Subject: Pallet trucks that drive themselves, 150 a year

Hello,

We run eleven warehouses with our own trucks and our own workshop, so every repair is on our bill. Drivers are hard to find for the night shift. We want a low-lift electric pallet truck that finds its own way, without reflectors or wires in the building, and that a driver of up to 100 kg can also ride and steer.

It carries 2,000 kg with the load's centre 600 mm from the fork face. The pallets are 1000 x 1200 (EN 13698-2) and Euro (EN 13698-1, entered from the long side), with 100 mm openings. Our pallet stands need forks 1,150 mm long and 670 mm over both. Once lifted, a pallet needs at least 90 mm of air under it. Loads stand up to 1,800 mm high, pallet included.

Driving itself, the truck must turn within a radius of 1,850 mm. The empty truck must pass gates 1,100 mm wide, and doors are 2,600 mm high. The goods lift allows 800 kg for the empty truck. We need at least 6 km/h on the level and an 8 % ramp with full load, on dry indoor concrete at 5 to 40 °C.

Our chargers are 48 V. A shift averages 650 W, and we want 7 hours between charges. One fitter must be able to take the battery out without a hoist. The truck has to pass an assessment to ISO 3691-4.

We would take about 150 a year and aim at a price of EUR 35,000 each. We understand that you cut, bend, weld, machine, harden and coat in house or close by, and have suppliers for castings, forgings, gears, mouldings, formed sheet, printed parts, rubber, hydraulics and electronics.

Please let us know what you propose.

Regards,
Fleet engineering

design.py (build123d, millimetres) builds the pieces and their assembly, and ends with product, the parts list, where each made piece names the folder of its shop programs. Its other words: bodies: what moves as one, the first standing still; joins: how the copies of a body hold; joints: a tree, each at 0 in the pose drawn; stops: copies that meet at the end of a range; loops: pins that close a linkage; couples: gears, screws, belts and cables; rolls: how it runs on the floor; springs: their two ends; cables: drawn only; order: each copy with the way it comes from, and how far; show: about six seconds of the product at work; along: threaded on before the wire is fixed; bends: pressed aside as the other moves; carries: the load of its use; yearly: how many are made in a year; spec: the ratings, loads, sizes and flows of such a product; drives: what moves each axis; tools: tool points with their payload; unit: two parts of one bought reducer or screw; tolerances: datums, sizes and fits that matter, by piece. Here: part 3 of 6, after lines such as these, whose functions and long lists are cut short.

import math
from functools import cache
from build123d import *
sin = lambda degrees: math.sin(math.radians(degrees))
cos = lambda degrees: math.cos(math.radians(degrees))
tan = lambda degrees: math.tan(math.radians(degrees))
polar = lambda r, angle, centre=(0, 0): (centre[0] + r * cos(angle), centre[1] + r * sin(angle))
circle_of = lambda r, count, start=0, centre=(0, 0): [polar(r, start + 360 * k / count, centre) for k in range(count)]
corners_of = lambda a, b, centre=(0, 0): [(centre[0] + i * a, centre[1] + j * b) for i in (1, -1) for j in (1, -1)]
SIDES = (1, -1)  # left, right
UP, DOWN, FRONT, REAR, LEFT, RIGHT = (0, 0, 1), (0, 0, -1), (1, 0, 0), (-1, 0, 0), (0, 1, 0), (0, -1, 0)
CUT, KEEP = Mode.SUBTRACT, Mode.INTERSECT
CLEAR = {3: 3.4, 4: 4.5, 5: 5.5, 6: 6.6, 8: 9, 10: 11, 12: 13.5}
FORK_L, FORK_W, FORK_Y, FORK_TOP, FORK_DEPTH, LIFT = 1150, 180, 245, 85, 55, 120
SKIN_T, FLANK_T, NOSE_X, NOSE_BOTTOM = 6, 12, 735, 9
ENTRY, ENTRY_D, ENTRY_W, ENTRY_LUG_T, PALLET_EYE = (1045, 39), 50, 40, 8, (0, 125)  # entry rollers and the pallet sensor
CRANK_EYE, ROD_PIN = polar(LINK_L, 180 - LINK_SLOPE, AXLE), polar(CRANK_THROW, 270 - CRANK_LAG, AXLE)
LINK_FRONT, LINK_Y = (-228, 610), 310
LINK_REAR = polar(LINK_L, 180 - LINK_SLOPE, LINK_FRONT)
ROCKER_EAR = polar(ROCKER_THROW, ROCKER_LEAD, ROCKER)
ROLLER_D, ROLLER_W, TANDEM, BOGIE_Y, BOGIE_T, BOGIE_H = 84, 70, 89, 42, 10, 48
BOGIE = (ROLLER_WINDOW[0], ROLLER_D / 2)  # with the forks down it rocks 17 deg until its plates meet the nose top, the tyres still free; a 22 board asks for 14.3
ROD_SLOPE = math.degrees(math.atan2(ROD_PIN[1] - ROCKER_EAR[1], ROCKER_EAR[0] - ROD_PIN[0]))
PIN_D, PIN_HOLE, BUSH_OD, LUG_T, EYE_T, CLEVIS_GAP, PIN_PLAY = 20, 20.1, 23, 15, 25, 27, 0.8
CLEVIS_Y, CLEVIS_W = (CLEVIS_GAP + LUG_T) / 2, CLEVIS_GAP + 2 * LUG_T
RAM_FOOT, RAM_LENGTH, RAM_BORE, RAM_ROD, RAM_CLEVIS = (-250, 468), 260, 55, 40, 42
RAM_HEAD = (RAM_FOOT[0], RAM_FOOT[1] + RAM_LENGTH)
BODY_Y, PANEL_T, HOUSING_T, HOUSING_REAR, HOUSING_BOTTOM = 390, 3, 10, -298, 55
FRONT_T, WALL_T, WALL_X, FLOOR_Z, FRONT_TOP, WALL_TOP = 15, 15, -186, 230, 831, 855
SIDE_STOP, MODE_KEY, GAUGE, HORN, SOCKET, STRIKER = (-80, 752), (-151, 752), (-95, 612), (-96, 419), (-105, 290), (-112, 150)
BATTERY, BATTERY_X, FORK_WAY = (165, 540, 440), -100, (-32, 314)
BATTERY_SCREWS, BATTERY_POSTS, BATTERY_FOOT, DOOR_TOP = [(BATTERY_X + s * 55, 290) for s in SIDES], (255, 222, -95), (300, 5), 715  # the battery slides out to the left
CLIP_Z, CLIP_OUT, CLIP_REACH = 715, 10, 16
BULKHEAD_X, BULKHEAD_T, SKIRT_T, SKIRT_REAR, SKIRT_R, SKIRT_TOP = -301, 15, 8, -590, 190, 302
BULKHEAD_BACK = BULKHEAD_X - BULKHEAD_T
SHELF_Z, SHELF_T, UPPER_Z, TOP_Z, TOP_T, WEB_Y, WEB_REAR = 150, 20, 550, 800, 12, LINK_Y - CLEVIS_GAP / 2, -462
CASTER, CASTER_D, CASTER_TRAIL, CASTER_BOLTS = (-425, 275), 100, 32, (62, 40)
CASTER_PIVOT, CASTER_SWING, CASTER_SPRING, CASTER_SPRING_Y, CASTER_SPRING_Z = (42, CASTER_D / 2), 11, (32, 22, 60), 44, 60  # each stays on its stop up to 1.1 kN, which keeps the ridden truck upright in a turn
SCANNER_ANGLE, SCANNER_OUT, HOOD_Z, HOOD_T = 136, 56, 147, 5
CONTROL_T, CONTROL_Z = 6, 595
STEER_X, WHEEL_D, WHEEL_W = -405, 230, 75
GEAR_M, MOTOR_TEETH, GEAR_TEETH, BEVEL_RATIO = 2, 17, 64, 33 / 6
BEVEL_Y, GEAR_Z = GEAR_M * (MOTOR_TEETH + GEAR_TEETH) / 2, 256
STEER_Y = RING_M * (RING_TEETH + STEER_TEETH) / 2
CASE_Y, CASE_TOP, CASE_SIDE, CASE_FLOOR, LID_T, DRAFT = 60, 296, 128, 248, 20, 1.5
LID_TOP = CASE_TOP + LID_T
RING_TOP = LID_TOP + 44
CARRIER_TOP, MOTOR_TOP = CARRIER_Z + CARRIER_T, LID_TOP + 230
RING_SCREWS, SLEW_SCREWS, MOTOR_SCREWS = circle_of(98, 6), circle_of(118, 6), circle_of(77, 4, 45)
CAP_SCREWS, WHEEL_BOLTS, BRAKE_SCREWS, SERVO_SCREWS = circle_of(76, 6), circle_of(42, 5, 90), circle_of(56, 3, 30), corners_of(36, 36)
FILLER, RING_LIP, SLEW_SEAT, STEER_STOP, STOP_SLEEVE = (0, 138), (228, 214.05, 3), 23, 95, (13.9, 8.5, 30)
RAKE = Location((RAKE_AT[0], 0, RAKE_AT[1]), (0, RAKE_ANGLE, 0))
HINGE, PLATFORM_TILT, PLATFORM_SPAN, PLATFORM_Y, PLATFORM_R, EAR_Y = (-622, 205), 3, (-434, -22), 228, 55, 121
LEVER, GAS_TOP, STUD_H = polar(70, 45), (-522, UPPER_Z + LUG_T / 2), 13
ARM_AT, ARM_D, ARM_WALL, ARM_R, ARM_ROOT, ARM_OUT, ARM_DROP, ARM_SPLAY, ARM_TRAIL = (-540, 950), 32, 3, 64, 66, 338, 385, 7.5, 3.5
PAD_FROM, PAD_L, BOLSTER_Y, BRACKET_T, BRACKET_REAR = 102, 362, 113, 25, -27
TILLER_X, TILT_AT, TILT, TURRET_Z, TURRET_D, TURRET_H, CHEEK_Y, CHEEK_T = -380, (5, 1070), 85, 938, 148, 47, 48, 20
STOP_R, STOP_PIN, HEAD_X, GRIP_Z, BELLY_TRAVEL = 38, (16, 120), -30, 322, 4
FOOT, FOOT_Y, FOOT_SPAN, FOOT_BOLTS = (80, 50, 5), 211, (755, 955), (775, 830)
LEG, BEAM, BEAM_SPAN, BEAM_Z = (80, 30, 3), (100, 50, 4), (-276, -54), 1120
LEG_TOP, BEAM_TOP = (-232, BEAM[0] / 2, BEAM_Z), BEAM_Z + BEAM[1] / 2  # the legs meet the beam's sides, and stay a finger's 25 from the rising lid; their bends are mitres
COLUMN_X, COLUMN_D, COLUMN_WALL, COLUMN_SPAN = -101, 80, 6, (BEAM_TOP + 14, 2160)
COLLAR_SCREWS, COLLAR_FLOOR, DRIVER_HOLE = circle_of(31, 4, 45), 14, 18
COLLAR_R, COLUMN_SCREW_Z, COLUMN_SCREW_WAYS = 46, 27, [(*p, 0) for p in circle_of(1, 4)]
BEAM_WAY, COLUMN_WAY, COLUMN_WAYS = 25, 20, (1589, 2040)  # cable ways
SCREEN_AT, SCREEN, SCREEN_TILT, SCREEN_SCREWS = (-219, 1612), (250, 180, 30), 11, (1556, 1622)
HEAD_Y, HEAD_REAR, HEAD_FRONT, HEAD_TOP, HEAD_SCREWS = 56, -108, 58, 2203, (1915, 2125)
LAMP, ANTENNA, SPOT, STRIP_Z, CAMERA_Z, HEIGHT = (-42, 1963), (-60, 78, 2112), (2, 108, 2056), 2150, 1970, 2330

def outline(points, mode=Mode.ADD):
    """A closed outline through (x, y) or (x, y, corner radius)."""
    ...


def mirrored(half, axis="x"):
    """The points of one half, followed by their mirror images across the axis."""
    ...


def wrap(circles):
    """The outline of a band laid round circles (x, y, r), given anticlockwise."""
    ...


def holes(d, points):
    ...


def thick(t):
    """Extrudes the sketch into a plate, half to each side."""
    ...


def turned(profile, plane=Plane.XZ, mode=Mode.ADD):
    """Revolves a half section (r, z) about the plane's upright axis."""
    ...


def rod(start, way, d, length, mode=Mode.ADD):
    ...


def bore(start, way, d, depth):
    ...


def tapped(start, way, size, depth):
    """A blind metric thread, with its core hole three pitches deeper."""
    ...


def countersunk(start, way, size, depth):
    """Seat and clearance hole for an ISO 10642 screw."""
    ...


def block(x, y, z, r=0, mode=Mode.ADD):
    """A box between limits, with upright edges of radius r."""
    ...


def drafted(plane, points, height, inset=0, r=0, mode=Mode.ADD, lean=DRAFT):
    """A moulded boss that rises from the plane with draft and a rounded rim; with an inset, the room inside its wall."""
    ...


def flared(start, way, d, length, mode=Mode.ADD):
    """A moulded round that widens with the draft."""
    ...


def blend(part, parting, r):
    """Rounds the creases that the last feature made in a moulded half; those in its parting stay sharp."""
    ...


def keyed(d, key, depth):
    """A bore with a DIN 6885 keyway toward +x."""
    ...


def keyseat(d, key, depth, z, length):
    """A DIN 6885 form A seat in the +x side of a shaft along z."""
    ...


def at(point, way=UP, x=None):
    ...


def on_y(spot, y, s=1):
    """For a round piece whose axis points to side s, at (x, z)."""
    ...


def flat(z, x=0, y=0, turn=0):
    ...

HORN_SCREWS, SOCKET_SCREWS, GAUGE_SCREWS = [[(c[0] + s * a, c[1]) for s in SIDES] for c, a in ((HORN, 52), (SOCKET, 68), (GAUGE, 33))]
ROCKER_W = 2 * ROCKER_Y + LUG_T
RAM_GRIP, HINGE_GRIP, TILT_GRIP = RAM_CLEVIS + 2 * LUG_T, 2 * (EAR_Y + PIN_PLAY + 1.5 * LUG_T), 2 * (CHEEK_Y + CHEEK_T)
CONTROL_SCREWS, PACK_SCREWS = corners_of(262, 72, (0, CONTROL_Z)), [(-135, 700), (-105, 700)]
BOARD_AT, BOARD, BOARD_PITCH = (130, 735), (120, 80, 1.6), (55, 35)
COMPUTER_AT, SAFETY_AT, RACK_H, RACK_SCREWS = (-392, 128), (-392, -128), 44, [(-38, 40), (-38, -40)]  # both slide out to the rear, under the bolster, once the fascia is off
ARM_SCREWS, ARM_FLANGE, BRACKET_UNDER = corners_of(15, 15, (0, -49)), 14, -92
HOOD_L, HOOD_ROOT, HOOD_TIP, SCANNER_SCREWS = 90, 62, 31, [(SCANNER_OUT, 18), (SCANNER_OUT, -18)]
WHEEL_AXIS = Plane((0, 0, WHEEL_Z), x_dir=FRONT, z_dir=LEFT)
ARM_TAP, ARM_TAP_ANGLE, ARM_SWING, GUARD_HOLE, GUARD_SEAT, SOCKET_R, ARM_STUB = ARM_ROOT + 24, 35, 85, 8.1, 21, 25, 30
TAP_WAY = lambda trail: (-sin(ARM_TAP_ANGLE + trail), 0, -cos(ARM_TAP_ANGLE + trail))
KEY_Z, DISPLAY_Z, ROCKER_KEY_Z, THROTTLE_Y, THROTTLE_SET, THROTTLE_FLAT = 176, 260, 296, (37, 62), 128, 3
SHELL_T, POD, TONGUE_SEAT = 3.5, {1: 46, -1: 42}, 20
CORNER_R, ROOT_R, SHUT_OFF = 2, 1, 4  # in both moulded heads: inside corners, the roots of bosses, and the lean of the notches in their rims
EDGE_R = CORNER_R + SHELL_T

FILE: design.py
def make_throttle():
    """z runs outward along the shaft."""
    with BuildPart() as part:
        width = THROTTLE_Y[1] - THROTTLE_Y[0]
        turned([(0, 0), (38, 0), (37, 12, 8), (22, width, 6), (0, width)])
        for s in SIDES:
            with BuildSketch(Plane.XY.offset(2)):
                with Locations(polar(37, s * 107)):
                    RectangleRounded(28, 16, 7, rotation=s * 107)
            extrude(amount=width - 2, dir=UP)
        with BuildSketch():
            Circle(4.15)
            split(bisect_by=Plane.YZ.offset(THROTTLE_FLAT + 0.1), keep=Keep.BOTTOM)
        extrude(amount=width, dir=UP, mode=CUT)
    return part.part


BELLY_SCREW = (9, 38)


def make_belly_button():
    with BuildPart() as part:
        with BuildSketch(Plane.XZ):
            outline([(-47, -4), (-47, 42, 10), (-22, 66, 16), (34, 66, 24), (54, 34, 20), (52, -4), (48, -4), (48, 30), (-43, 30), (-43, -4)])
        extrude(amount=THROTTLE_Y[0] - 2, both=True)
        fillet(part.edges().filter_by(Plane.XZ).filter_by(lambda e: e.center().Z > 38), 1.5)
        with BuildSketch(Plane.XZ.offset(-9)) as room:  # hollow on both sides of a middle rib
            outline([(-43, 30), (-43, 40.3, 6), (-20.4, 62, 12), (31.8, 62, 20), (48, 36), (48, 30)])
        extrude(amount=THROTTLE_Y[0] - 14, dir=LEFT, mode=CUT)
        extrude(room.sketch.moved(Location((0, -18, 0))), THROTTLE_Y[0] - 14, dir=RIGHT, mode=CUT)
        bore((0, 0, 30), UP, 10.3, 14)
        bore((0, 0, BELLY_SCREW[1]), FRONT, CLEAR[4], 60)
        bore((BELLY_SCREW[0], 0, BELLY_SCREW[1]), FRONT, 8, 60)
    return part.part


# ---------------------------------------------------------------- mast
def box_section(size):
    w, h, wall = size
    RectangleRounded(w, h, 1.5 * wall)
    RectangleRounded(w - 2 * wall, h - 2 * wall, 0.5 * wall, mode=CUT)


def make_mast_foot():
    with BuildPart() as part:
        with BuildSketch(Plane.XY.offset(FOOT_SPAN[0])):
            box_section(FOOT)
        extrude(amount=FOOT_SPAN[1] - FOOT_SPAN[0])
        bore([(0, 0, z) for z in FOOT_BOLTS], REAR, CLEAR[10], FOOT[0])
        bore([(0, 0, z) for z in FOOT_BOLTS], FRONT, DRIVER_HOLE, FOOT[0])  # the bolts bear inside the rear wall
    return part.part


LEG_FOOT = (BULKHEAD_X + FOOT[0] / 2, FOOT_Y, FOOT_SPAN[1])
LEG_L = math.dist(LEG_FOOT, LEG_TOP)


def leg_plane(s):
    """About the middle of the leg on side s, with z along it."""
    foot, top = (Vector(x, s * y, z) for x, y, z in (LEG_FOOT, LEG_TOP))
    run = top - foot
    return Plane((foot + top) / 2, x_dir=run.cross(Vector(FRONT)).cross(run), z_dir=run)


def leg_cuts(s):
    """The normals of its level foot and of its upright top, in its own axes."""
    plane = leg_plane(s)
    return [Vector([Vector(way).dot(v) for v in (plane.x_dir, plane.y_dir, plane.z_dir)]) for way in (DOWN, (0, -s, 0))]


def make_mast_leg(s):
    with BuildPart() as part:
        with BuildSketch():
            box_section(LEG)
        extrude(amount=LEG_L, both=True)
        for end, cut in zip((-1, 1), leg_cuts(s)):
            split(bisect_by=Plane((0, 0, end * LEG_L / 2), z_dir=cut), keep=Keep.BOTTOM)
    return part.part


def make_mast_beam():
    with BuildPart() as part:
        with BuildSketch(Plane.YZ.offset(BEAM_SPAN[0] + PANEL_T)):
            box_section(BEAM)
        extrude(amount=BEAM_SPAN[1] - BEAM_SPAN[0] - 2 * PANEL_T)
        bore((LEG_TOP[0], -BEAM[0] / 2, 0), LEFT, BEAM_WAY, BEAM[0])
        bore((COLUMN_X, 0, 0), UP, BEAM_WAY, BEAM[1])
        for x, y in COLLAR_SCREWS:
            bore((COLUMN_X + x, y, 0), UP, CLEAR[8], BEAM[1])
            bore((COLUMN_X + x, y, 0), DOWN, DRIVER_HOLE, BEAM[1])  # for the driver
    return part.part


def make_beam_cap():
    with BuildPart() as part:
        with BuildSketch():
            RectangleRounded(*BEAM[:2], 1.5 * BEAM[2])
        thick(PANEL_T)
    return part.part


def make_column_collar():
    with BuildPart() as part:
        r = COLUMN_D / 2 + 0.1
        turned([(18, 0), (COLLAR_R, 0), (COLLAR_R, 38), (COLLAR_R - 2, 40), (r, 40), (r, COLLAR_FLOOR), (18, COLLAR_FLOOR)])
        for x, y, _ in COLUMN_SCREW_WAYS:
            countersunk((COLLAR_R * x, COLLAR_R * y, COLUMN_SCREW_Z), (-x, -y, 0), 6, COLLAR_R - r + 1)
        bore([(x, y, 0) for x, y in COLLAR_SCREWS], UP, 8, COLLAR_FLOOR)
    return part.part


def make_column():
    with BuildPart() as part:
        rod((0, 0, COLUMN_SPAN[0]), UP, COLUMN_D, COLUMN_SPAN[1] - COLUMN_SPAN[0])
        bore((0, 0, COLUMN_SPAN[0]), UP, COLUMN_D - 2 * COLUMN_WALL, COLUMN_SPAN[1] - COLUMN_SPAN[0])
        bore([(0, 0, z) for z in SCREEN_SCREWS], REAR, 6, COLUMN_D)
        bore([(0, 0, z) for z in COLUMN_WAYS], REAR, COLUMN_WAY, COLUMN_D)
        for way in COLUMN_SCREW_WAYS:
            bore((0, 0, COLUMN_SPAN[0] - COLLAR_FLOOR + COLUMN_SCREW_Z), way, 6, COLUMN_D)
        for z, d in zip(HEAD_SCREWS, (6, CLEAR[6])):
            bore((0, -COLUMN_D / 2, z), LEFT, d, COLUMN_D)
    return part.part


SCREEN_PLANE = Plane((SCREEN_AT[0] - COLUMN_X, 0, SCREEN_AT[1]), x_dir=RIGHT, z_dir=(-cos(SCREEN_TILT), 0, sin(SCREEN_TILT)))
VESA = corners_of(50, 50)  # VESA 100


SCREEN_BACK, BRACKET_SPAN, BRACKET_Y, BRACKET_R = SCREEN_PLANE.offset(-SCREEN[2]), (SCREEN_AT[1] - 85, SCREEN_AT[1] + 73), SCREEN[0] / 2 + 17, 6
BRACKET_X, screen_x = -COLUMN_D / 2, lambda z: SCREEN_PLANE.origin.X + 12 + (z - SCREEN_AT[1]) * tan(SCREEN_TILT)
behind = lambda p: (-p.Y, p.Z - (BRACKET_X - p.X) * tan(SCREEN_TILT))
BRACKET_HOLES = {CLEAR[6]: [(0, z) for z in SCREEN_SCREWS], COLUMN_WAY + 6: [(0, COLUMN_WAYS[0])], 12: [behind(SCREEN_BACK.from_local_coords(p)) for p in VESA if p[1] < 0]}  # the last are for the driver
BRACKET_DIP, EAR_SLOT, EAR_SLOTS = [(104, BRACKET_SPAN[1]), (54, BRACKET_SPAN[1] - 50)], (24, 8), [(s * 118, 1656) for s in SIDES]  # its back is cut down between two slotted ears


def bracket_openings():
    """In the bracket's back, as seen from the rear."""
    outline(mirrored(BRACKET_DIP, "y"), CUT)
    with Locations(*EAR_SLOTS):
        SlotOverall(*EAR_SLOT, rotation=90, mode=CUT)
    for d, spots in BRACKET_HOLES.items():
        holes(d, spots)


def make_screen_bracket():
    with BuildPart() as part:
        with BuildSketch(Plane.XY.offset(BRACKET_SPAN[0])):
            for inset, mode in ((0, Mode.ADD), (PANEL_T, CUT)):
                outline(mirrored([(-140, BRACKET_Y - inset), (BRACKET_X - inset, BRACKET_Y - inset, BRACKET_R + PANEL_T - inset)]), mode)
        extrude(amount=BRACKET_SPAN[1] - BRACKET_SPAN[0], dir=UP)
        split(bisect_by=Plane((screen_x(SCREEN_AT[1]), 0, SCREEN_AT[1]), z_dir=SCREEN_PLANE.z_dir), keep=Keep.BOTTOM)
        with BuildSketch(Plane.YZ):
            outline(mirrored([(BRACKET_Y + 1, z) for z in BRACKET_SPAN], "y"))
            bracket_openings()
        extrude(amount=SCREEN[0], dir=REAR, mode=KEEP)
    return part.part


def make_screen_shelf():
    """A saddle that keeps the bracket square on the column."""
    with BuildPart() as part:
        with BuildSketch():
            outline(mirrored([(-52, 48, 4), (-24, 42, 2)]))
            holes(COLUMN_D, [(0, 0)])
        thick(PANEL_T)
    return part.part


def make_screen_plate():
    with BuildPart() as part:
        with BuildSketch():
            Rectangle(2 * (BRACKET_Y - PANEL_T), 136)
            holes(CLEAR[4], VESA)
            holes(COLUMN_WAY, [(0, (z - SCREEN_BACK.origin.Z) / cos(SCREEN_TILT)) for z in (*SCREEN_SCREWS, COLUMN_WAYS[0])])
        thick(PANEL_T)
    return part.part


HEAD_PLAN = mirrored([(HEAD_REAR, 0), (HEAD_REAR + 1.5, HEAD_Y, 10), (HEAD_FRONT - 1.5, HEAD_Y, 48), (HEAD_FRONT, 0)])
CAMERA_X, SHELL_SEAT, SPOT_SCREWS, ANTENNA_HOLE = HEAD_REAR - 12, COLUMN_D / 2 + 4, (4, 24), 8.2
VISOR, REAR_CAMERA, DOWN_CAMERA = [(HEAD_REAR + 12, 2152), (HEAD_REAR - 26, 2094, 7), (HEAD_REAR + 12, 2064)], (40, 38, 35), (56, 17, 22)
VISOR_SLOPE = math.degrees(math.atan2(VISOR[1][1] - VISOR[2][1], VISOR[2][0] - VISOR[1][0]))
VISOR_EYE = polar(19, -VISOR_SLOPE, VISOR[1])
CAMERA_SEATS = [at((CAMERA_X, 0, CAMERA_Z), REAR, LEFT), at((VISOR_EYE[0], 0, VISOR_EYE[1]), (-sin(VISOR_SLOPE), 0, -cos(VISOR_SLOPE)), LEFT)]
HATCH, HATCH_Z, HATCH_SCREW_Y, HATCH_PILOT, HEAD_RIDGE = (90, 42, 2), (2040, 2157), 37, 2.3, math.degrees(math.atan2(1.5, HEAD_Y))  # two rear covers tie the shells together
hatch_seat = lambda z, s=1, out=0: at((HEAD_REAR, 0, z), (-cos(HEAD_RIDGE), s * sin(HEAD_RIDGE), 0), (sin(HEAD_RIDGE), s * cos(HEAD_RIDGE), 0)) * flat(out)
hatch_pilots = lambda s: [Plane(hatch_seat(z, s) * flat(0, HATCH_SCREW_Y)) for z in HATCH_Z]
HEAD_VENT, HEAD_VENTS = (16, 4), [(-76 + 10 * k, z) for k in range(7) for z in (2145, 2167)]
antenna_seat = lambda s: Location((ANTENNA[0], s * ANTENNA[1], ANTENNA[2]), (-s * DRAFT, 0, 0))
SENSOR_PARTING = Plane((0, 0, 0), x_dir=REAR, z_dir=LEFT)


def sensor_shell(inset=0):
    """The left half of the sensor head, from the parting y = 0."""
    with BuildPart(mode=Mode.PRIVATE) as part:
        parting, on_it = SENSOR_PARTING, lambda points: [(-x, *rest) for x, *rest in points]
        with BuildSketch(Plane.XY.offset(1850)):
            outline(HEAD_PLAN)
            if inset:
                offset(amount=-inset)
        extrude(amount=HEAD_TOP - 1840, dir=UP)
        drafted(parting, on_it([(HEAD_REAR - 2, 1840), (HEAD_FRONT + 9, 1840), (HEAD_FRONT + 9, HEAD_TOP), (HEAD_REAR - 2, HEAD_TOP, 24)]), HEAD_Y + 9, inset, mode=KEEP)
        fillet(part.edges(Select.NEW).filter_by(lambda edge: (edge @ 0.5).Y > 0.1 and (edge @ 0.5).Z > STRIP_Z), EDGE_R - inset)  # round the roof
        drafted(parting, on_it(VISOR), 41, inset, EDGE_R)  # visor of the downward camera
        blend(part, parting, CORNER_R)
        drafted(parting, on_it([(x, CAMERA_Z + z, 7) for x, z in ((CAMERA_X, -36), (HEAD_REAR + 20, -36), (HEAD_REAR + 20, 36), (CAMERA_X, 36))]), 38, inset, EDGE_R)
        blend(part, parting, CORNER_R)
        for y, half, deep in ((HEAD_Y - 8, 34, 60), (99 - inset, 22, 30)):  # the ear that carries the antenna
            with BuildSketch(Plane.XZ.offset(-y)):
                top, a = ANTENNA[2] + (ANTENNA[1] - y) * tan(DRAFT) - inset / cos(DRAFT), half - inset
                outline([(ANTENNA[0] + i * a, z, r - inset) for i, z, r in ((-1, top, 9), (-1, top - deep + 2 * inset, 16), (1, top - deep + 2 * inset, 16), (1, top, 9))])
        loft(ruled=True)
        blend(part, parting, CORNER_R)
        fillet(part.faces().sort_by(Axis.Y)[-1].edges(), EDGE_R - inset)
        if not inset:
            split(bisect_by=Plane((HEAD_REAR, 0, 1928), z_dir=(0.42, -0.06, 1)), keep=Keep.TOP)
            flared([(0, SHELL_SEAT, z) for z in HEAD_SCREWS], LEFT, 12.5, 20, CUT)
    return part.part


def sensor_notches():
    """The ways through the rim for the lidar, both cameras and the light strip's lead."""
    with BuildPart(mode=Mode.PRIVATE) as part:
        drafted(Plane((0, 0, HEAD_TOP), x_dir=REAR, z_dir=LEFT), mirrored([(38, -8), (38, 8)], "y"), 38, lean=SHUT_OFF)
        for seat, (width, height, _) in zip(CAMERA_SEATS, (REAR_CAMERA, DOWN_CAMERA)):
            drafted(Plane(seat.position, x_dir=Plane(seat).z_dir, z_dir=LEFT), mirrored([(-8, height / 2 + 2.5), (3, height / 2 + 2.5)]), width / 2 + 0.5, lean=SHUT_OFF)
        rod((HEAD_FRONT - 8, 0, STRIP_Z), FRONT, 5, 60)
    return part.part


def sensor_moulding():
    with BuildPart() as part:
        with BuildPart(mode=Mode.PRIVATE) as room:
            add(sensor_shell(SHELL_T))
            flared([(0, COLUMN_D / 2 - 2, z) for z in HEAD_SCREWS], LEFT, 19, 20, CUT)  # bosses that bear on the column
            blend(room, SENSOR_PARTING, ROOT_R)
            for z in HATCH_Z:  # pads for the rear covers' screws
                drafted(Plane((HEAD_REAR, HEAD_Y - 1, z), x_dir=FRONT, z_dir=RIGHT), mirrored([(1, 4), (7.5, 4)]), 24, mode=CUT)
                blend(room, SENSOR_PARTING, ROOT_R)
            rod((0, 0, 1850), UP, COLUMN_D, 320)
        add(sensor_shell())
        add(room.part, mode=CUT)
        add(sensor_notches(), mode=CUT)
        with BuildSketch(Plane.XZ.offset(SHELL_T + 1 - HEAD_Y)):
            with Locations(*HEAD_VENTS):
                SlotOverall(*HEAD_VENT, rotation=90)
        extrude(amount=-SHELL_T - 2, taper=DRAFT, mode=CUT)
        for (x, z), d in ((LAMP, 12.4), *(((SPOT[0], SPOT[2] + z), CLEAR[6]) for z in SPOT_SCREWS), ((SPOT[0], SPOT[2] - 16), 6), *(((0, z), 8.2) for z in HEAD_SCREWS)):
            bore((x, 0, z), LEFT, d, HEAD_Y)
    return part.part


@cache
def make_left_sensor_shell():
    with BuildPart() as part:
        add(sensor_moulding())
        with Locations(antenna_seat(1)):
            Cylinder(ANTENNA_HOLE / 2, 4 * SHELL_T, mode=CUT)
        for seat in hatch_pilots(1):
            bore(seat.origin, -seat.z_dir, HATCH_PILOT, 3 * SHELL_T)
    return part.part


def make_right_sensor_shell():
    with BuildPart() as part:
        mirror(make_left_sensor_shell(), Plane.XZ)
    return part.part


def make_head_cover():
    """Its middle is creased to lie on the draft of both shells."""
    with BuildPart() as part:
        half, t, fold = HATCH[0] / 2, HATCH[2], 180 + 2 * HEAD_RIDGE
        with BuildSketch(Plane.XZ):
            outline([(half, 0), (half, t), (-t * tan(HEAD_RIDGE), t, 2 * t), polar(t, fold - 90, polar(half, fold)), polar(half, fold), (0, 0, t)])
        extrude(amount=HATCH[1] / 2, both=True)
        for way in (0, fold):
            x, z = polar(HATCH_SCREW_Y, way)
            bore((x, 0, z), (-sin(way % 180), 0, cos(way % 180)), CLEAR[3], t)
    return part.part


LIDAR_Z, LIDAR_SEAT, LIDAR_SCREWS, MOUNT_Z, MOUNT_THREAD = 2166, 6, corners_of(18, 18), 2110, 11


def make_lidar_mount():
    with BuildPart() as part:
        r = COLUMN_D / 2 - COLUMN_WALL - 0.2
        turned([(8, MOUNT_Z), (r - 1, MOUNT_Z), (r, MOUNT_Z + 1), (r, LIDAR_Z), (8, LIDAR_Z)])
        bore([(x, y, MOUNT_Z) for x, y in LIDAR_SCREWS], UP, 8, LIDAR_Z - LIDAR_SEAT - MOUNT_Z)
        bore([(x, y, LIDAR_Z) for x, y in LIDAR_SCREWS], DOWN, CLEAR[3], LIDAR_SEAT)
        for s in SIDES:
            tapped((0, s * r, HEAD_SCREWS[1]), (0, -s, 0), 6, MOUNT_THREAD)
    return part.part


# ---------------------------------------------------------------- standard parts
def hexagon(across_flats, z0, z1, mode=Mode.ADD):
    with BuildSketch(Plane.XY.offset(z0), mode=Mode.PRIVATE) as plan:
        RegularPolygon(across_flats / 2, 6, major_radius=False)
    extrude(plan.sketch, z1 - z0, dir=UP, mode=mode)

@cache
def make_screw(name):
    """An ISO screw by its name, such as ISO4762 M8x20."""
    kind, size = name.split()[:2]
    d, length = (float(v) for v in size.lstrip("M").split("x"))
    r, key = d / 2, {3: 2.5, 4: 3, 5: 4, 6: 5, 8: 6, 10: 8}.get(d, 3)
    shank = [(0, -length), (0.8 * r, -length), (r, 0.1 * d - length)]
    with BuildPart() as part:
        if kind == "ISO4762":
            head = {3: 5.5, 4: 7, 5: 8.5, 6: 10, 8: 13, 10: 16}[d] / 2
            turned([*shank, (r, 0), (head, 0), (head, 0.9 * d), (head - 0.1 * d, d), (0, d)])
            hexagon(key, 0.45 * d, d, CUT)
        elif kind == "ISO7380":
            head = {4: 7.6, 5: 9.5, 6: 10.5, 8: 14}[d] / 2
            turned([*shank, (r, 0), (head, 0), (head, 0.15 * d), (0.6 * head, 0.48 * d), (0.4 * head, 0.55 * d), (0, 0.55 * d)])
            hexagon(key - 1, 0.2 * d, d, CUT)
        elif kind == "ISO10642":
            turned([*shank, (r, -0.62 * d), (1.12 * d, 0), (0, 0)])
            hexagon(key - 1, -0.44 * d, 0, CUT)
        elif kind == "ISO4017":
            turned([*shank, (r, 0), (0, 0)])
            hexagon({10: 16, 12: 18}[d], 0, {10: 6.4, 12: 7.5}[d])
        else:
            turned([(0, -length), (0.4, -length), (r, 0.8 * d - length), (r, 0), (0.95 * d, 0), (0.95 * d, 0.48 * d), (0.6 * d, 0.74 * d), (0, 0.74 * d)])
    return part.part


def make_nut(d, across_flats, height):
    with BuildPart() as part:
        hexagon(across_flats, 0, height)
        bore((0, 0, 0), UP, d, height)
    return part.part


def make_ring(outer, inner, length):
    with BuildPart() as part:
        rod((0, 0, 0), UP, outer, length)
        bore((0, 0, 0), UP, inner, length)
    return part.part


def make_dowel(d, length):
    with BuildPart() as part:
        turned([(0, 0), (0.4 * d, 0), (d / 2, 0.1 * d), (d / 2, length - 0.1 * d), (0.4 * d, length), (0, length)])
    return part.part


def make_circlip(groove, lug, band, t):
    """DIN 471, by its groove, the height of its lugs and the width of its back."""
    with BuildPart() as part:
        r = groove / 2
        with BuildSketch():
            with Locations((-band / 4, 0)):
                Circle(r + 0.75 * band)
            with Locations((r + lug / 2 - 1, 0)):
                RectangleRounded(lug + 2, 2 * lug + 2, lug / 3)
            Circle(r, mode=CUT)
            Rectangle(groove, 2, align=(Align.MIN, Align.CENTER), mode=CUT)
            holes(lug / 2, [(r + lug / 2 - 0.3, s * (1 + lug / 2)) for s in SIDES])
        extrude(amount=t)
    return part.part


def make_key(width, height, length):
    """Along z; it stands on x = 0."""
    with BuildPart() as part:
        with BuildSketch(Plane.YZ):
            SlotOverall(length, width, rotation=90)
        extrude(amount=height, dir=FRONT)
    return part.part


def make_grommet(hole, wall):
    """Its flange lies on z = 0, and the hole squeezes it."""
    with BuildPart() as part:
        r = hole / 2
        turned([(r - 2, -wall), (r + 0.3, -wall), (r + 0.3, 0), (r + 2, 0), (r + 2, 1.5), (r - 2, 1.5)])
    return part.part


def make_guide_ring():
    with BuildPart() as part:
        add(make_ring(RAM_BORE - 0.08, 52, 4))
        block((0, RAM_BORE), (-1, 1), (0, 4), mode=CUT)
    return part.part


def make_cable_clip():
    """Its foot lies on z = 0, about its screw; the cable runs along y."""
    with BuildPart() as part:
        block((-CLIP_REACH, 7), (-6, 6), (0, 3))
        rod((-CLIP_REACH, -6, CLIP_OUT), LEFT, 16, 12)
        bore((-CLIP_REACH, -6, CLIP_OUT), LEFT, 10.1, 12)
        bore((0, 0, 0), UP, CLEAR[5], 3)
    return part.part


def make_lock_nut():
    with BuildPart() as part:
        hexagon(8, 0, 4.7)
        turned([(0, 4.7), (3.75, 4.7), (3.2, 6.2), (0, 6.2)])
        bore((0, 0, 0), UP, 5, 6.2)
    return part.part


def make_slotted_nut():
    with BuildPart() as part:
        add(make_ring(32, 20, 6))
        with PolarLocations(16, 4):
            Box(4, 5, 12, mode=CUT)
    return part.part


def make_set_screw():
    with BuildPart() as part:
        turned([(0, -6), (1.55, -6), (2, -5.5), (2, 0), (0, 0)])
        hexagon(2, -2.5, 0, CUT)
    return part.part


def make_axle_bush():
    with BuildPart() as part:
        turned([(17.55, -FLANK_T), (21, -FLANK_T), (21, 0), (26, 0), (26, 4), (17.55, 4)])
    return part.part


def make_taper_ring(bore_d, outer, width, cone):
    """The cone or the cup of a taper roller bearing; the cone's back face is z = 0."""
    with BuildPart() as part:
        a, b = bore_d / 2, outer / 2
        if cone:
            turned([(a, 0), (b - 4.2, 0), (b - 4.2, 3), (b - 8.2, width - 1.25), (a, width - 1.25)])
        else:
            turned([(b - 4, 3.25), (b, 3.25), (b, width), (b - 8, width), (b - 8, width - 1.25)])
    return part.part


# ---------------------------------------------------------------- bought units, to catalogue sizes
def make_traction_stator():
    with BuildPart() as part:
        turned([(10.1, -8), (30, -8), (30, 0), (86, 0), (86, 12), (64, 12), (64, 230), (10.1, 230), (10.1, 205), (40.6, 205), (40.6, 35), (10.1, 35)])
        block((-100, -60), (-30, 30), (165, 225), 5)
        bore([(x, y, 0) for x, y in MOTOR_SCREWS], UP, CLEAR[8], 12)
        bore([(x, y, 230) for x, y in BRAKE_SCREWS], DOWN, 6, 16)
    return part.part


PINION_Z, BRAKE_KEY_Z = GEAR_Z + 1 - LID_TOP, 238.5


def make_traction_rotor():
    with BuildPart() as part:
        z = PINION_Z
        turned([(0, z - 4), (8, z - 4), (8, z - 1.1), (7.6, z - 1.1), (7.6, z), (8, z), (8, z + 28), (10, z + 28), (10, 45), (40, 45), (40, 195), (10, 195), (10, 230), (7.5, 230), (7.5, 316), (0, 316)])
        keyseat(16, 5, 3, z + 14, 20)
        keyseat(15, 5, 3, BRAKE_KEY_Z, 14)
    return part.part


def make_brake_body():
    with BuildPart() as part:
        turned([(48, 0), (63, 0), (63, 50), (9, 50), (9, 16), (48, 16)])
        bore([(x, y, 0) for x, y in BRAKE_SCREWS], UP, CLEAR[6], 50)
        bore([(x, y, 50) for x, y in ENCODER_SCREWS], DOWN, 4, 12)
    return part.part


def make_brake_disc():
    with BuildPart() as part:
        with BuildSketch():
            Circle(46)
            keyed(14.98, 5, 2.3)
        extrude(amount=14.8, dir=UP)
    return part.part


ENCODER_SCREWS = circle_of(35, 2, 90)


def make_encoder(inner, screws, height):
    with BuildPart() as part:
        turned([(inner / 2, 0), (40, 0), (40, 4), (27, 4), (27, height), (inner / 2, height)])
        bore([(x, y, 0) for x, y in screws], UP, CLEAR[4], 4)
    return part.part


def make_sensor_hub(shaft, body, height):
    """An encoder's turning part; a set screw in its collar bears on the shaft."""
    with BuildPart() as part:
        r, collar = shaft / 2 + 0.02, shaft / 2 + 6.5
        turned([(r, 0), (body / 2 - 0.1, 0), (body / 2 - 0.1, height - 10), (collar, height - 10), (collar, height), (r, height)])
        bore((0, 0, height - 5), REAR, 4, collar)
    return part.part


def make_slewing_inner():
    with BuildPart() as part:
        turned([(88, 0), (107, 0), (107, 14), (110, 18), (107, 22), (107, 32), (88, 32)])
        bore([(x, y, 0) for x, y in RING_SCREWS], UP, CLEAR[8], 32)
        bore([(x, y, SLEW_SEAT) for x, y in RING_SCREWS], UP, 14, 32)
    return part.part


def make_slewing_outer():
    with BuildPart() as part:
        turned([(107.1, 4), (128, 4), (128, 36), (107.1, 36), (107.1, 22), (110.1, 18), (107.1, 14)])
        bore([(x, y, 36) for x, y in SLEW_SCREWS], DOWN, 8, 20)
    return part.part


STEER_PINION_Z = RING_TOP - 24 - CARRIER_TOP


def make_servo_case():
    with BuildPart() as part:
        turned([(13.1, -6), (31, -6), (31, 0), (40, 0), (40, 95), (0, 95), (0, 40), (13.1, 40)])
        block((-44, 44), (-44, 44), (0, 10), 6)
        block((-31, 31), (-31, 31), (95, 225), 8)
        bore((0, 0, -6), UP, 26.2, 46)
        bore([(x, y, 0) for x, y in SERVO_SCREWS], UP, CLEAR[6], 10)
    return part.part


def make_servo_output():
    with BuildPart() as part:
        z = STEER_PINION_Z
        turned([(0, z - 5), (11, z - 5), (11, z - 1.3), (10.5, z - 1.3), (10.5, z), (11, z), (11, z + 26), (13, z + 26), (13, 39.9), (0, 39.9)])
        keyseat(22, 6, 3.5, z + 13, 20)
    return part.part


def make_caster_plate():
    with BuildPart() as part:
        block((-75, 75), (-53, 53), (SHELF_Z - 8, SHELF_Z), 10)
        rod((0, 0, SHELF_Z - 20), UP, 80, 12)
        bore((0, 0, SHELF_Z - 20), UP, 30.1, 14)
        bore([(x, y, SHELF_Z) for x, y in corners_of(*CASTER_BOLTS)], DOWN, CLEAR[10], 8)
    return part.part


CASTER_AXLE = (-CASTER_TRAIL, CASTER_D / 2)


def make_caster_fork():
    with BuildPart() as part:
        top, head = SHELF_Z - 20, CASTER_SPRING_Z + CASTER_SPRING[2]
        with BuildSketch(Plane.XZ):
            outline([(54, head), (-4, head), (32, 38, 10), (54, 38, 10)])
        extrude(amount=34, both=True)
        block((-60, 60), (-27.5, 27.5), (0, head), mode=CUT)
        with BuildSketch(Plane.XY.offset(head)):
            wrap([(48, 29, 7), (-CASTER_TRAIL, CASTER_SPRING_Y, 16), (-CASTER_TRAIL, -CASTER_SPRING_Y, 16), (48, -29, 7)])
        extrude(amount=8, dir=UP)
        rod((0, 0, head), UP, 80, top - head)
        rod((0, 0, top), UP, 30, 13)
        rod([(-CASTER_TRAIL, s * CASTER_SPRING_Y, head) for s in SIDES], DOWN, 17, 5)
        rod((CASTER_PIVOT[0], -28, CASTER_PIVOT[1]), LEFT, 12, 56)
        with BuildSketch(Plane.XZ):  # the stop lug
            outline([CASTER_PIVOT, polar(10, 75, CASTER_PIVOT), polar(10, 105, CASTER_PIVOT)])
        extrude(amount=14.9, both=True)
    return part.part


def make_caster_arm():
    with BuildPart() as part:
        with BuildSketch(Plane.XZ):
            wrap([(*CASTER_PIVOT, 14), (*CASTER_AXLE, 14)])
        extrude(amount=27, both=True)
        block((-60, CASTER_PIVOT[0] - 14), (-21, 21), (0, SHELF_Z), mode=CUT)
        rod((CASTER_AXLE[0], -27, CASTER_AXLE[1]), LEFT, 15, 54)
        for s in SIDES:
            block((-CASTER_TRAIL - 13, 13 - CASTER_TRAIL), (s * 24, s * (CASTER_SPRING_Y + 15)), (CASTER_SPRING_Z - 12, CASTER_SPRING_Z), 3)
            rod((-CASTER_TRAIL, s * CASTER_SPRING_Y, CASTER_SPRING_Z), UP, 17, 5)
        bore((CASTER_PIVOT[0], -28, CASTER_PIVOT[1]), LEFT, 12.1, 56)
        with BuildSketch(Plane.XZ):  # the stop lug's room
            outline([CASTER_PIVOT, polar(11.5, 75, CASTER_PIVOT), polar(11.5, 105 + CASTER_SWING, CASTER_PIVOT)])
        extrude(amount=15, both=True, mode=CUT)
    return part.part


def make_caster_wheel():
    with BuildPart() as part:
        turned(mirrored([(7.55, 20), (CASTER_D / 2, 20, 4)]))
    return part.part


PACK_Z = PACK_SCREWS[0][1]
PACK_AT = (BULKHEAD_BACK - 48, sum(y for y, _ in PACK_SCREWS) / 2, PACK_Z)


def make_power_pack():
    with BuildPart() as part:
        block((-48, 48), (-30, 30), (-45, 45), 3)
        rod((0, 30, 0), LEFT, 86, 145)
        rod((0, -30, 0), RIGHT, 90, 120)
        rod((-48, 0, 10), REAR, 32, 45)  # lowering valve
        rod((-48, 0, -26), REAR, 22, 40)  # pressure sensor
        rod((20, 0, -45), DOWN, 18, 16)
        bore([(48, y - PACK_AT[1], 0) for y, _ in PACK_SCREWS], REAR, 8, 16)
    return part.part


def make_hose_elbow():
    with BuildPart() as part:
        turned([(2.5, -10), (7, -10), (7, 0), (10, 0), (10, 26), (0, 26), (0, 19), (2.5, 19)])
        rod((0, 0, 16), LEFT, 12, 22)
        bore((0, 0, 16), LEFT, 5, 22)
    return part.part


UNIT_FOOT = 5


def make_unit(length, width, height, screws, size=5, ends=14):
    """A closed unit with a fixing flange at each end of its length and a row of plugs on top."""
    with BuildPart() as part:
        block((-length / 2, length / 2), (-width / 2, width / 2), (0, UNIT_FOOT), 3)
        block((ends - length / 2, length / 2 - ends), (-width / 2, width / 2), (UNIT_FOOT, height - 8), 3)
        block((ends + 4 - length / 2, length / 2 - ends - 4), (-10, 10), (height - 8, height), 2)
        bore([(x, y, 0) for x, y in screws], UP, CLEAR[size], UNIT_FOOT)
    return part.part


def make_rack_unit(length, width):
    """A closed unit that is screwed from below, with a row of plugs on top."""
    with BuildPart() as part:
        block((-length / 2, length / 2), (-width / 2, width / 2), (0, RACK_H - 8), 3)
        block((12 - length / 2, length / 2 - 12), (-10, 10), (RACK_H - 8, RACK_H), 2)
        bore([(x, y, 0) for x, y in RACK_SCREWS], UP, 5, 10)
    return part.part


def make_battery_socket():
    """The plug goes in from +x."""
    with BuildPart() as part:
        block((-35, 35), (-27, 27), (0, UNIT_FOOT), 3)
        block((-22, 35), (-27, 27), (UNIT_FOOT, 30), 3)
        block((10, 35), (-22, 22), (6, 26), mode=CUT)
        bore([(-29, s * 16, 0) for s in SIDES], UP, CLEAR[5], UNIT_FOOT)
    return part.part


def make_battery_plug():
    """Its sprung contacts latch it in the socket; they are left undrawn"""
    with BuildPart() as part:
        block((10, 35), (-21.9, 21.9), (6.1, 25.9))
        block((35, 100), (-27, 27), (2, 30), 3)
        block((100, 135), (-27, 27), (10, 22), 8)  # its handle
        block((100, 125), (-19, 19), (10, 22), 3, CUT)
    return part.part


pair = lambda a: [(a, 0), (-a, 0)]


def make_battery():
    with BuildPart() as part:
        x, y, z = BATTERY[0] / 2, BATTERY[1] / 2, BATTERY[2]
        block((-x, x), (-y, y), (0, z), 8)
        foot, sole = BATTERY_FOOT
        block((-x, x), (-foot, foot), (0, sole), 8)
        block((-30, 30), (-foot, foot), (0, 1), mode=CUT)  # between its two runners
        block((-8, 8), (y, y + 44), (130, 280))  # its handle
        block((-8, 8), (y, y + 32), (142, 268), mode=CUT)
        rod([(0, y_post, z) for y_post in BATTERY_POSTS], UP, 26, 22)
        bore([(a - BATTERY_X, b, 0) for a, b in BATTERY_SCREWS], UP, CLEAR[8], sole)
    return part.part


def make_charge_socket():
    with BuildPart() as part:
        block((-80, 80), (-52, 52), (0, 8), 20)
        block((-60, 60), (-48, 48), (8, 26), 22)
        block((-46, 46), (-26, 26), (-60, 0), 8)
        bore([(x, y, 0) for x, y in pair(SOCKET_SCREWS[0][0] - SOCKET[0])], UP, CLEAR[5], 8)
    return part.part


def make_gauge():
    with BuildPart() as part:
        block((-40, 40), (-19, 19), (0, 3), 4)
        block((-25, 25), (-13, 13), (-35, 0), 4)
        block((-24, 24), (-12, 12), (2, 3), 1, CUT)
        bore([(x, y, 0) for x, y in pair(GAUGE_SCREWS[0][0] - GAUGE[0])], UP, CLEAR[4], 3)
    return part.part


def make_horn():
    with BuildPart() as part:
        block((-60, 60), (-14, 14), (0, 4), 6)
        rod((0, 0, 0), UP, 84, 40)
        bore([(x, y, 0) for x, y in pair(HORN_SCREWS[0][0] - HORN[0])], UP, CLEAR[5], 4)
    return part.part


def make_operator(bezel, height):
    """The body of a 22 mm panel control; the panel's face is z = 0."""
    with BuildPart() as part:
        turned([(0, -40), (11, -40), (11, 0), (bezel / 2, 0), (bezel / 2, height, 2), (0, height)])
    return part.part


def make_mushroom(d):
    with BuildPart() as part:
        turned([(0, 12), (12, 12), (12, 24), (d / 2, 24, 1), (d / 2, 42, 7), (0, 45)])
    return part.part


def make_mode_key():
    with BuildPart() as part:
        add(make_operator(32, 14))
        block((-2, 2), (-12, 12), (14, 32), 1)
    return part.part


def make_m12_sensor(nose):
    """Its thread runs from z = -16 to 14, with the sensing face at -16 - nose."""
    with BuildPart() as part:
        rod((0, 0, -16), UP, 12, 30)
        rod((0, 0, -16), DOWN, 10, nose)
    return part.part


def make_scanner():
    """It hangs from z = 0."""
    with BuildPart() as part:
        block((-26, 26), (-26, 26), (-38, 0), 8)
        turned([(0, -38), (24, -38), (20, -68, 3), (0, -68)])
        bore([(0, y, 0) for _, y in SCANNER_SCREWS], DOWN, 4, 10)
    return part.part


def make_ball_stud():
    with BuildPart() as part:
        rod((0, 0, -10), UP, 8, 10)
        hexagon(12, 0, 3)
        rod((0, 0, 3), UP, 6, 8)
        with Locations((0, 0, STUD_H)):
            Sphere(5)
    return part.part


PLATFORM = Location((HINGE[0], 0, HINGE[1]), (0, PLATFORM_TILT, 0))
GAS_FOOT = (PLATFORM * Location((LEVER[0], 0, LEVER[1]))).position
GAS_RUN = Vector(GAS_TOP[0], 0, GAS_TOP[1]) - GAS_FOOT


def make_gas_spring():
    """Between two ball sockets that open toward +y."""
    with BuildPart() as part:
        length = GAS_RUN.length
        rod((0, 0, 0), UP, 8, length)
        rod((0, 0, length - 190), UP, 18, 172)
        for z in (0, length):
            rod((0, -8, z), LEFT, 16, 13)
            bore((0, -5.1, z), LEFT, 10.1, 12)
    return part.part


DETENT_PUSH, DETENT_L, DOG_Z, DOG_H, DOG_R, DOG_ANGLE = 8, 41, 24, 7, 20, 30


def dogs(first, last, r):
    """Two opposite sectors, half a dog's width past both angles."""
    for way in (0, 180):
        low, high = way + min(first, last) - DOG_ANGLE / 2, way + max(first, last) + DOG_ANGLE / 2
        add(Face(Wire([Edge.make_line((0, 0), polar(r, low)), Edge.make_three_point_arc(*(polar(r, a) for a in (low, (low + high) / 2, high))), Edge.make_line(polar(r, high), (0, 0))])))


def make_detent_case(s):
    """The socket's two dogs lock in its pockets at both ends of the swing, and turn under them once the arm is pushed in; the spring and the switch are left undrawn"""
    with BuildPart() as part:
        with BuildSketch():
            outline(mirrored([(24, -24, 23), (24, 74, 8)], "y"))
            holes(CLEAR[8], [(x, -z) for x, z in ARM_SCREWS])
        extrude(amount=ARM_FLANGE, dir=UP)
        rod((0, 0, ARM_FLANGE), UP, 47, DETENT_L - ARM_FLANGE)
        bore((0, 0, 4), UP, ARM_STUB + 0.1, DETENT_L)
        for first, last, height in ((0, s * ARM_SWING, DOG_H + 0.6), (0, 0, DETENT_PUSH + DOG_H + 0.1), (s * ARM_SWING, s * ARM_SWING, DETENT_PUSH + DOG_H + 0.1)):
            with BuildSketch(Plane.XY.offset(DOG_Z - DETENT_PUSH - 0.1)):
                dogs(first, last, DOG_R + 0.2)
            extrude(amount=height, dir=UP, mode=CUT)
    return part.part


socket_spot = lambda s, r: Vector(*polar(r, 90 + s * (ARM_TAP_ANGLE + ARM_TRAIL)), ARM_TAP - BRACKET_T / 2)  # along its cross screw


def make_detent_socket(s):
    with BuildPart() as part:
        root, end, shoulder = ARM_ROOT - BRACKET_T / 2, DETENT_PUSH + 4.5, DETENT_L + DETENT_PUSH
        turned([(0, end), (ARM_STUB / 2, end), (ARM_STUB / 2, shoulder), (SOCKET_R, shoulder), (SOCKET_R, root + 38), (ARM_D / 2 + 0.1, root + 38), (ARM_D / 2 + 0.1, root), (0, root)])
        with BuildSketch(Plane.XY.offset(DOG_Z)):
            dogs(0, 0, DOG_R)
        extrude(amount=DOG_H, dir=UP)
        way = socket_spot(s, 1) - socket_spot(s, 0)
        for r, d in ((-SOCKET_R, 8), (0, CLEAR[8]), (GUARD_SEAT, 15)):
            bore(socket_spot(s, r), way, d, SOCKET_R)
    return part.part


def make_tiller_spring():
    """y points down: one leg stands up behind the arm's dowel, the other hangs behind the tilt stop."""
    with BuildPart() as part:
        rod((0, 0, 0), UP, 46, 34)
        bore((0, 0, 0), UP, 37, 34)
        for z, way, reach in ((2.25, -1, 4), (31.75, 1, STOP_PIN[0] / 2)):
            rod((-reach - 2.25, way * 19, z), (0, way, 0), 4.5, 25)
    return part.part


THROTTLE_SWING = 20


def make_throttle_sensor():
    with BuildPart() as part:
        block((-14, POD[1] - SHELL_T), (-13, 13), (-20, 20))
        bore((0, 0, -20), UP, 8.1, 40)
        with BuildSketch(Plane.XY.offset(-5)):
            outline([(0, 0), polar(14, -THROTTLE_SWING - 15), (16, 0), polar(14, THROTTLE_SWING + 15)])
        extrude(amount=10, dir=UP, mode=CUT)
    return part.part


def make_throttle_shaft():
    with BuildPart() as part:
        rod((0, 0, -THROTTLE_Y[1] - 10), UP, 8, 2 * THROTTLE_Y[1] + 20)
        with BuildSketch(Plane.XY.offset(-4.9)):
            outline([(0, 0), polar(11, -15), polar(11, 15)])
        extrude(amount=9.8, dir=UP)
        with Locations(*[flat(s * (THROTTLE_Y[0] + 19), *polar(THROTTLE_FLAT + 2, -THROTTLE_SET), -THROTTLE_SET) for s in SIDES]):
            Box(4, 10, 40, mode=CUT)  # flats for the throttles
    return part.part


def make_belly_switch():
    with BuildPart() as part:
        block((-12, 12), (-12, 12), (13, 21))
        bore((0, 0, 13.5), UP, 14.1, 6.5)
        bore((0, 0, 20), UP, 10.1, 1)
    return part.part


def make_belly_plunger():
    with BuildPart() as part:
        turned([(0, 18), (7, 18), (7, 20), (5, 20), (5, 44), (0, 44)])
        bore((-5, 0, BELLY_SCREW[1]), FRONT, 4, 10)
    return part.part


def make_tile(length, width, t, r=2):
    with BuildPart() as part:
        block((-length / 2, length / 2), (-width / 2, width / 2), (0, t), r)
    return part.part


def make_camera(body, bezel, t):
    """The back of its bezel fits the sensor shells' draft, and its body reaches in through them."""
    with BuildPart() as part:
        a, b = bezel[0] / 2, bezel[1] / 2
        with BuildSketch(Plane.XZ):
            outline(mirrored([(0, 0), (a, -a * tan(DRAFT)), (a, t), (0, t)], "y"))
        extrude(amount=b, both=True)
        block((-a, a), (-b, b), (-2, t), t, KEEP)
        block((-body[0] / 2, body[0] / 2), (-body[1] / 2, body[1] / 2), (-body[2], 1), 2)
        block((t + 1 - a, a - t - 1), (t + 1 - b, b - t - 1), (t / 2, t), 3, CUT)
    return part.part


def make_horn_button():
    with BuildPart() as part:
        turned([(0, 0), (12, 0), (12, 10, 2), (0, 10)])
        block((-1, 1), (-6, 6), (6, 10), mode=CUT)
    return part.part


def make_monitor():
    with BuildPart() as part:
        block((-SCREEN[0] / 2, SCREEN[0] / 2), (-SCREEN[1] / 2, SCREEN[1] / 2), (-SCREEN[2], 0), 6)
        block((-106, 106), (-67, 67), (-2, 0), 2, CUT)
        block((-85, 85), (-SCREEN[1] / 2 - 12, -SCREEN[1] / 2), (-16, -4), 3)
        bore([(x, y, -SCREEN[2]) for x, y in VESA], UP, 4, 10)
    return part.part


def make_lidar():
    with BuildPart() as part:
        block((-32.5, 32.5), (-32.5, 32.5), (0, 36), 5)
        rod((0, 0, 36), UP, 56, 4)
        bore([(x, y, 0) for x, y in LIDAR_SCREWS], UP, 3, 8)
    return part.part


def make_lidar_window():
    with BuildPart() as part:
        turned([(0, 40), (23, 40), (23, 66, 22), (0, 66)])
    return part.part


def make_lamp():
    with BuildPart() as part:
        turned([(0, -11), (6, -11), (6, 0), (30, 0), (30, 22, 12), (0, 24)])
    return part.part


def make_antenna():
    with BuildPart() as part:
        length = HEIGHT - ANTENNA[2]
        turned([(0, -12), (4, -12), (4, 0), (9, 0), (9, 70), (5, 130), (4, length, 3), (0, length)])
    return part.part


def make_spot_lamp():
    """It hangs from z = 0 and shines toward +y."""
    with BuildPart() as part:
        with BuildSketch(Plane.XZ.offset(22)):
            with Locations((0, -26)):
                RectangleRounded(64, 52, 10)
        extrude(amount=46, dir=LEFT)
        block((-24, 24), (20, 24), (-44, -8), mode=CUT)
        wall = HEAD_Y - SPOT[1]
        block((-15, 15), (wall, 10), (0, 14), 6)  # its swivel bracket
        block((-20, 20), (wall, wall + 26), (-6, 34), 4)
        bore([(0, wall, z) for z in SPOT_SCREWS], LEFT, 6, 12)
    return part.part


def make_light_strip():
    with BuildPart() as part:
        with BuildSketch():
            outline(HEAD_PLAN)
            offset(amount=2)
            outline(HEAD_PLAN, CUT)
            split(bisect_by=Plane.YZ.offset(4))
        thick(10)
    return part.part


# ---------------------------------------------------------------- assembly
SCREWS = {
    "Tip screw": "ISO10642 M5x16", "Side cover screw": "ISO7380 M6x10", "Striker screw": "ISO10642 M5x16", "Socket screw": "ISO7380 M5x20", "Gauge screw": "ISO7380 M4x12", "Horn screw": "ISO4762 M5x10",
    "Battery screw": "ISO4762 M8x20", "Lid screw": "ISO7380 M6x16", "Deck screw": "ISO7380 M6x16", "Rear cover screw": "ISO7380 M5x12", "Caster bolt": "ISO4017 M10x25", "Panel screw": "ISO4762 M6x20",
    "Unit screw": "ISO4762 M5x10", "Pack screw": "ISO4762 M8x30", "Board screw": "ISO4762 M3x16", "Scanner screw": "ISO7380 M4x12", "Case screw": "ISO10642 M8x30", "Cap screw": "ISO4762 M6x20",
    "Oil plug": "ISO4017 M10x16", "Shaft screw": "ISO4017 M10x20", "Wheel bolt": "ISO4017 M12x25", "Ring screw": "ISO4762 M8x80", "Slewing screw": "ISO4762 M8x35", "Motor screw": "ISO4762 M8x25",
    "Brake screw": "ISO4762 M6x60", "Encoder screw": "ISO7380 M4x12", "Angle sensor screw": "ISO7380 M4x12", "Servo screw": "ISO4762 M6x20", "Tiller housing screw": "ISO4762 M8x25", "Turret screw": "ISO4762 M8x30",
    "Shroud screw": "ISO10642 M5x20", "Tiller head screw": "ISO4762 M6x16", "Shell screw": "TAPPING 4.2x13", "Head cover screw": "TAPPING 2.9x9.5", "Detent screw": "ISO4762 M8x25", "Guard screw": "ISO7380 M8x45",
    "Mast bolt": "ISO4762 M10x20", "Collar screw": "ISO4762 M8x16", "Saddle screw": "ISO7380 M6x10", "Monitor screw": "ISO7380 M4x10", "Head screw": "ISO7380 M6x20",
    "Lidar screw": "ISO4762 M3x12", "Retainer screw": "ISO10642 M6x20", "Spot screw": "ISO7380 M6x12", "Steering stop screw": "ISO4762 M8x110", "Clip screw": "ISO4762 M5x10", "Belly screw": "ISO4762 M4x12",
    "Keeper screw": "ISO10642 M10x20", "Jack screw": "ISO4017 M10x70", "Post screw": "ISO4762 M8x12", "Computer screw": "ISO4762 M5x20", "Fascia screw": "ISO7380 M5x12", "Column screw": "ISO10642 M6x12",
    "Bogie screw": "ISO4762 M5x16", "Control fuse screw": "ISO4762 M5x10"}
screw = lambda name: make_screw(SCREWS[name])
BOTH = [(s, k) for s in SIDES for k in SIDES]
STEER, TILLER, TILT_PIN = flat(0, STEER_X), flat(TOP_Z, TILLER_X), flat(TILT_AT[1], TILLER_X + TILT_AT[0])
WHEEL, BEVEL, MOTOR = STEER * Location(WHEEL_AXIS), flat(0, STEER_X, BEVEL_Y, 90 + 180 / GEAR_TEETH), flat(LID_TOP, STEER_X)
SERVO, HEAD, MAST = flat(CARRIER_TOP, STEER_X, STEER_Y), TILT_PIN * flat(0, HEAD_X), flat(0, COLUMN_X)
CONTROL_X, PANEL_Y, WASHER_T = BULKHEAD_X + CONTROL_T, BODY_Y - PANEL_T, 1.6
ROLLERS = [(s, (BOGIE[0] + k * TANDEM / 2, BOGIE[1])) for s, k in BOTH]
PIVOTS = [(spot, s * y, s) for spot, y in ((ROD_PIN, FORK_Y), (CRANK_EYE, FORK_Y), (LINK_FRONT, LINK_Y), (LINK_REAR, LINK_Y)) for s in SIDES]
CLIPPED = [*((spot, y, s, CLEVIS_W) for spot, y, s in PIVOTS), (RAM_FOOT, 0, 1, RAM_GRIP), (RAM_HEAD, 0, 1, RAM_GRIP), (HINGE, 0, 1, HINGE_GRIP), ((TILLER_X + TILT_AT[0], TILT_AT[1]), 0, 1, TILT_GRIP)]
PIN_PLACES = [on_y(spot, y + s * grip / 2, -s) for spot, y, s, grip in CLIPPED]
ENTRY_PINS = [on_y(ENTRY, s * (FORK_Y + CLEVIS_W / 2), -s) for s in SIDES]
EAR_PINS = [on_y(ROCKER_EAR, s * (FORK_Y - ROCKER_W / 2), s) for s in SIDES]
rod_line = lambda s: Location((ROD_PIN[0], s * FORK_Y, ROD_PIN[1]), (0, ROD_SLOPE, 0))
along_rod = lambda s, x: rod_line(s) * at((x, 0, 0), FRONT, LEFT)
corner = lambda s: flat(0, *polar(SKIRT_R, s * SCANNER_ANGLE, (SKIRT_REAR + SKIRT_R, s * (BODY_Y - SKIRT_R))), s * SCANNER_ANGLE)
guard = lambda s: Location((ARM_AT[0], 0, ARM_AT[1]), (0, ARM_TRAIL, 0)) * flat(0, turn=90 - 90 * s)
guard_screw = lambda s: at((ARM_AT[0], s * ARM_TAP, ARM_AT[1]), TAP_WAY(ARM_TRAIL)) * flat(GUARD_SEAT)
detent = lambda s: at((ARM_AT[0], s * BRACKET_T / 2, ARM_AT[1]), (0, s, 0), (s, 0, 0))
on_panel = lambda spot, out=0: at((CONTROL_X + out, *spot), FRONT, UP)
on_web = lambda spot, s, out=0: on_y(spot, s * (WEB_Y - LUG_T - out), -s)
on_board = lambda y, z, out: at((BULKHEAD_BACK - out, BOARD_AT[0] + y, BOARD_AT[1] + z), REAR, RIGHT)
GUSSET_Y, GUSSET_TURN = 54, math.degrees(math.atan2(HOOD_ROOT - HOOD_TIP, HOOD_L + 14))
GUSSET_X = math.sqrt(SKIRT_R ** 2 - (GUSSET_Y - HOOD_T / 2 * cos(GUSSET_TURN)) ** 2) - SKIRT_R + HOOD_T / 2 * sin(GUSSET_TURN)
under = lambda spot, wall: Location((RAKE * flat(spot[2] - wall, *spot[:2])).position, (90, 0, 0))
on_box = lambda spot, out=0: at((BULKHEAD_BACK - out, *spot), REAR, UP)
on_front = lambda spot, out=0: at((-FRONT_T - out, *spot), REAR, LEFT)
on_caster = lambda s: flat(0, CASTER[0], s * CASTER[1])
CASTER_SPRINGS = [(CASTER[0] - CASTER_TRAIL, s * CASTER[1] + k * CASTER_SPRING_Y) for s, k in BOTH]
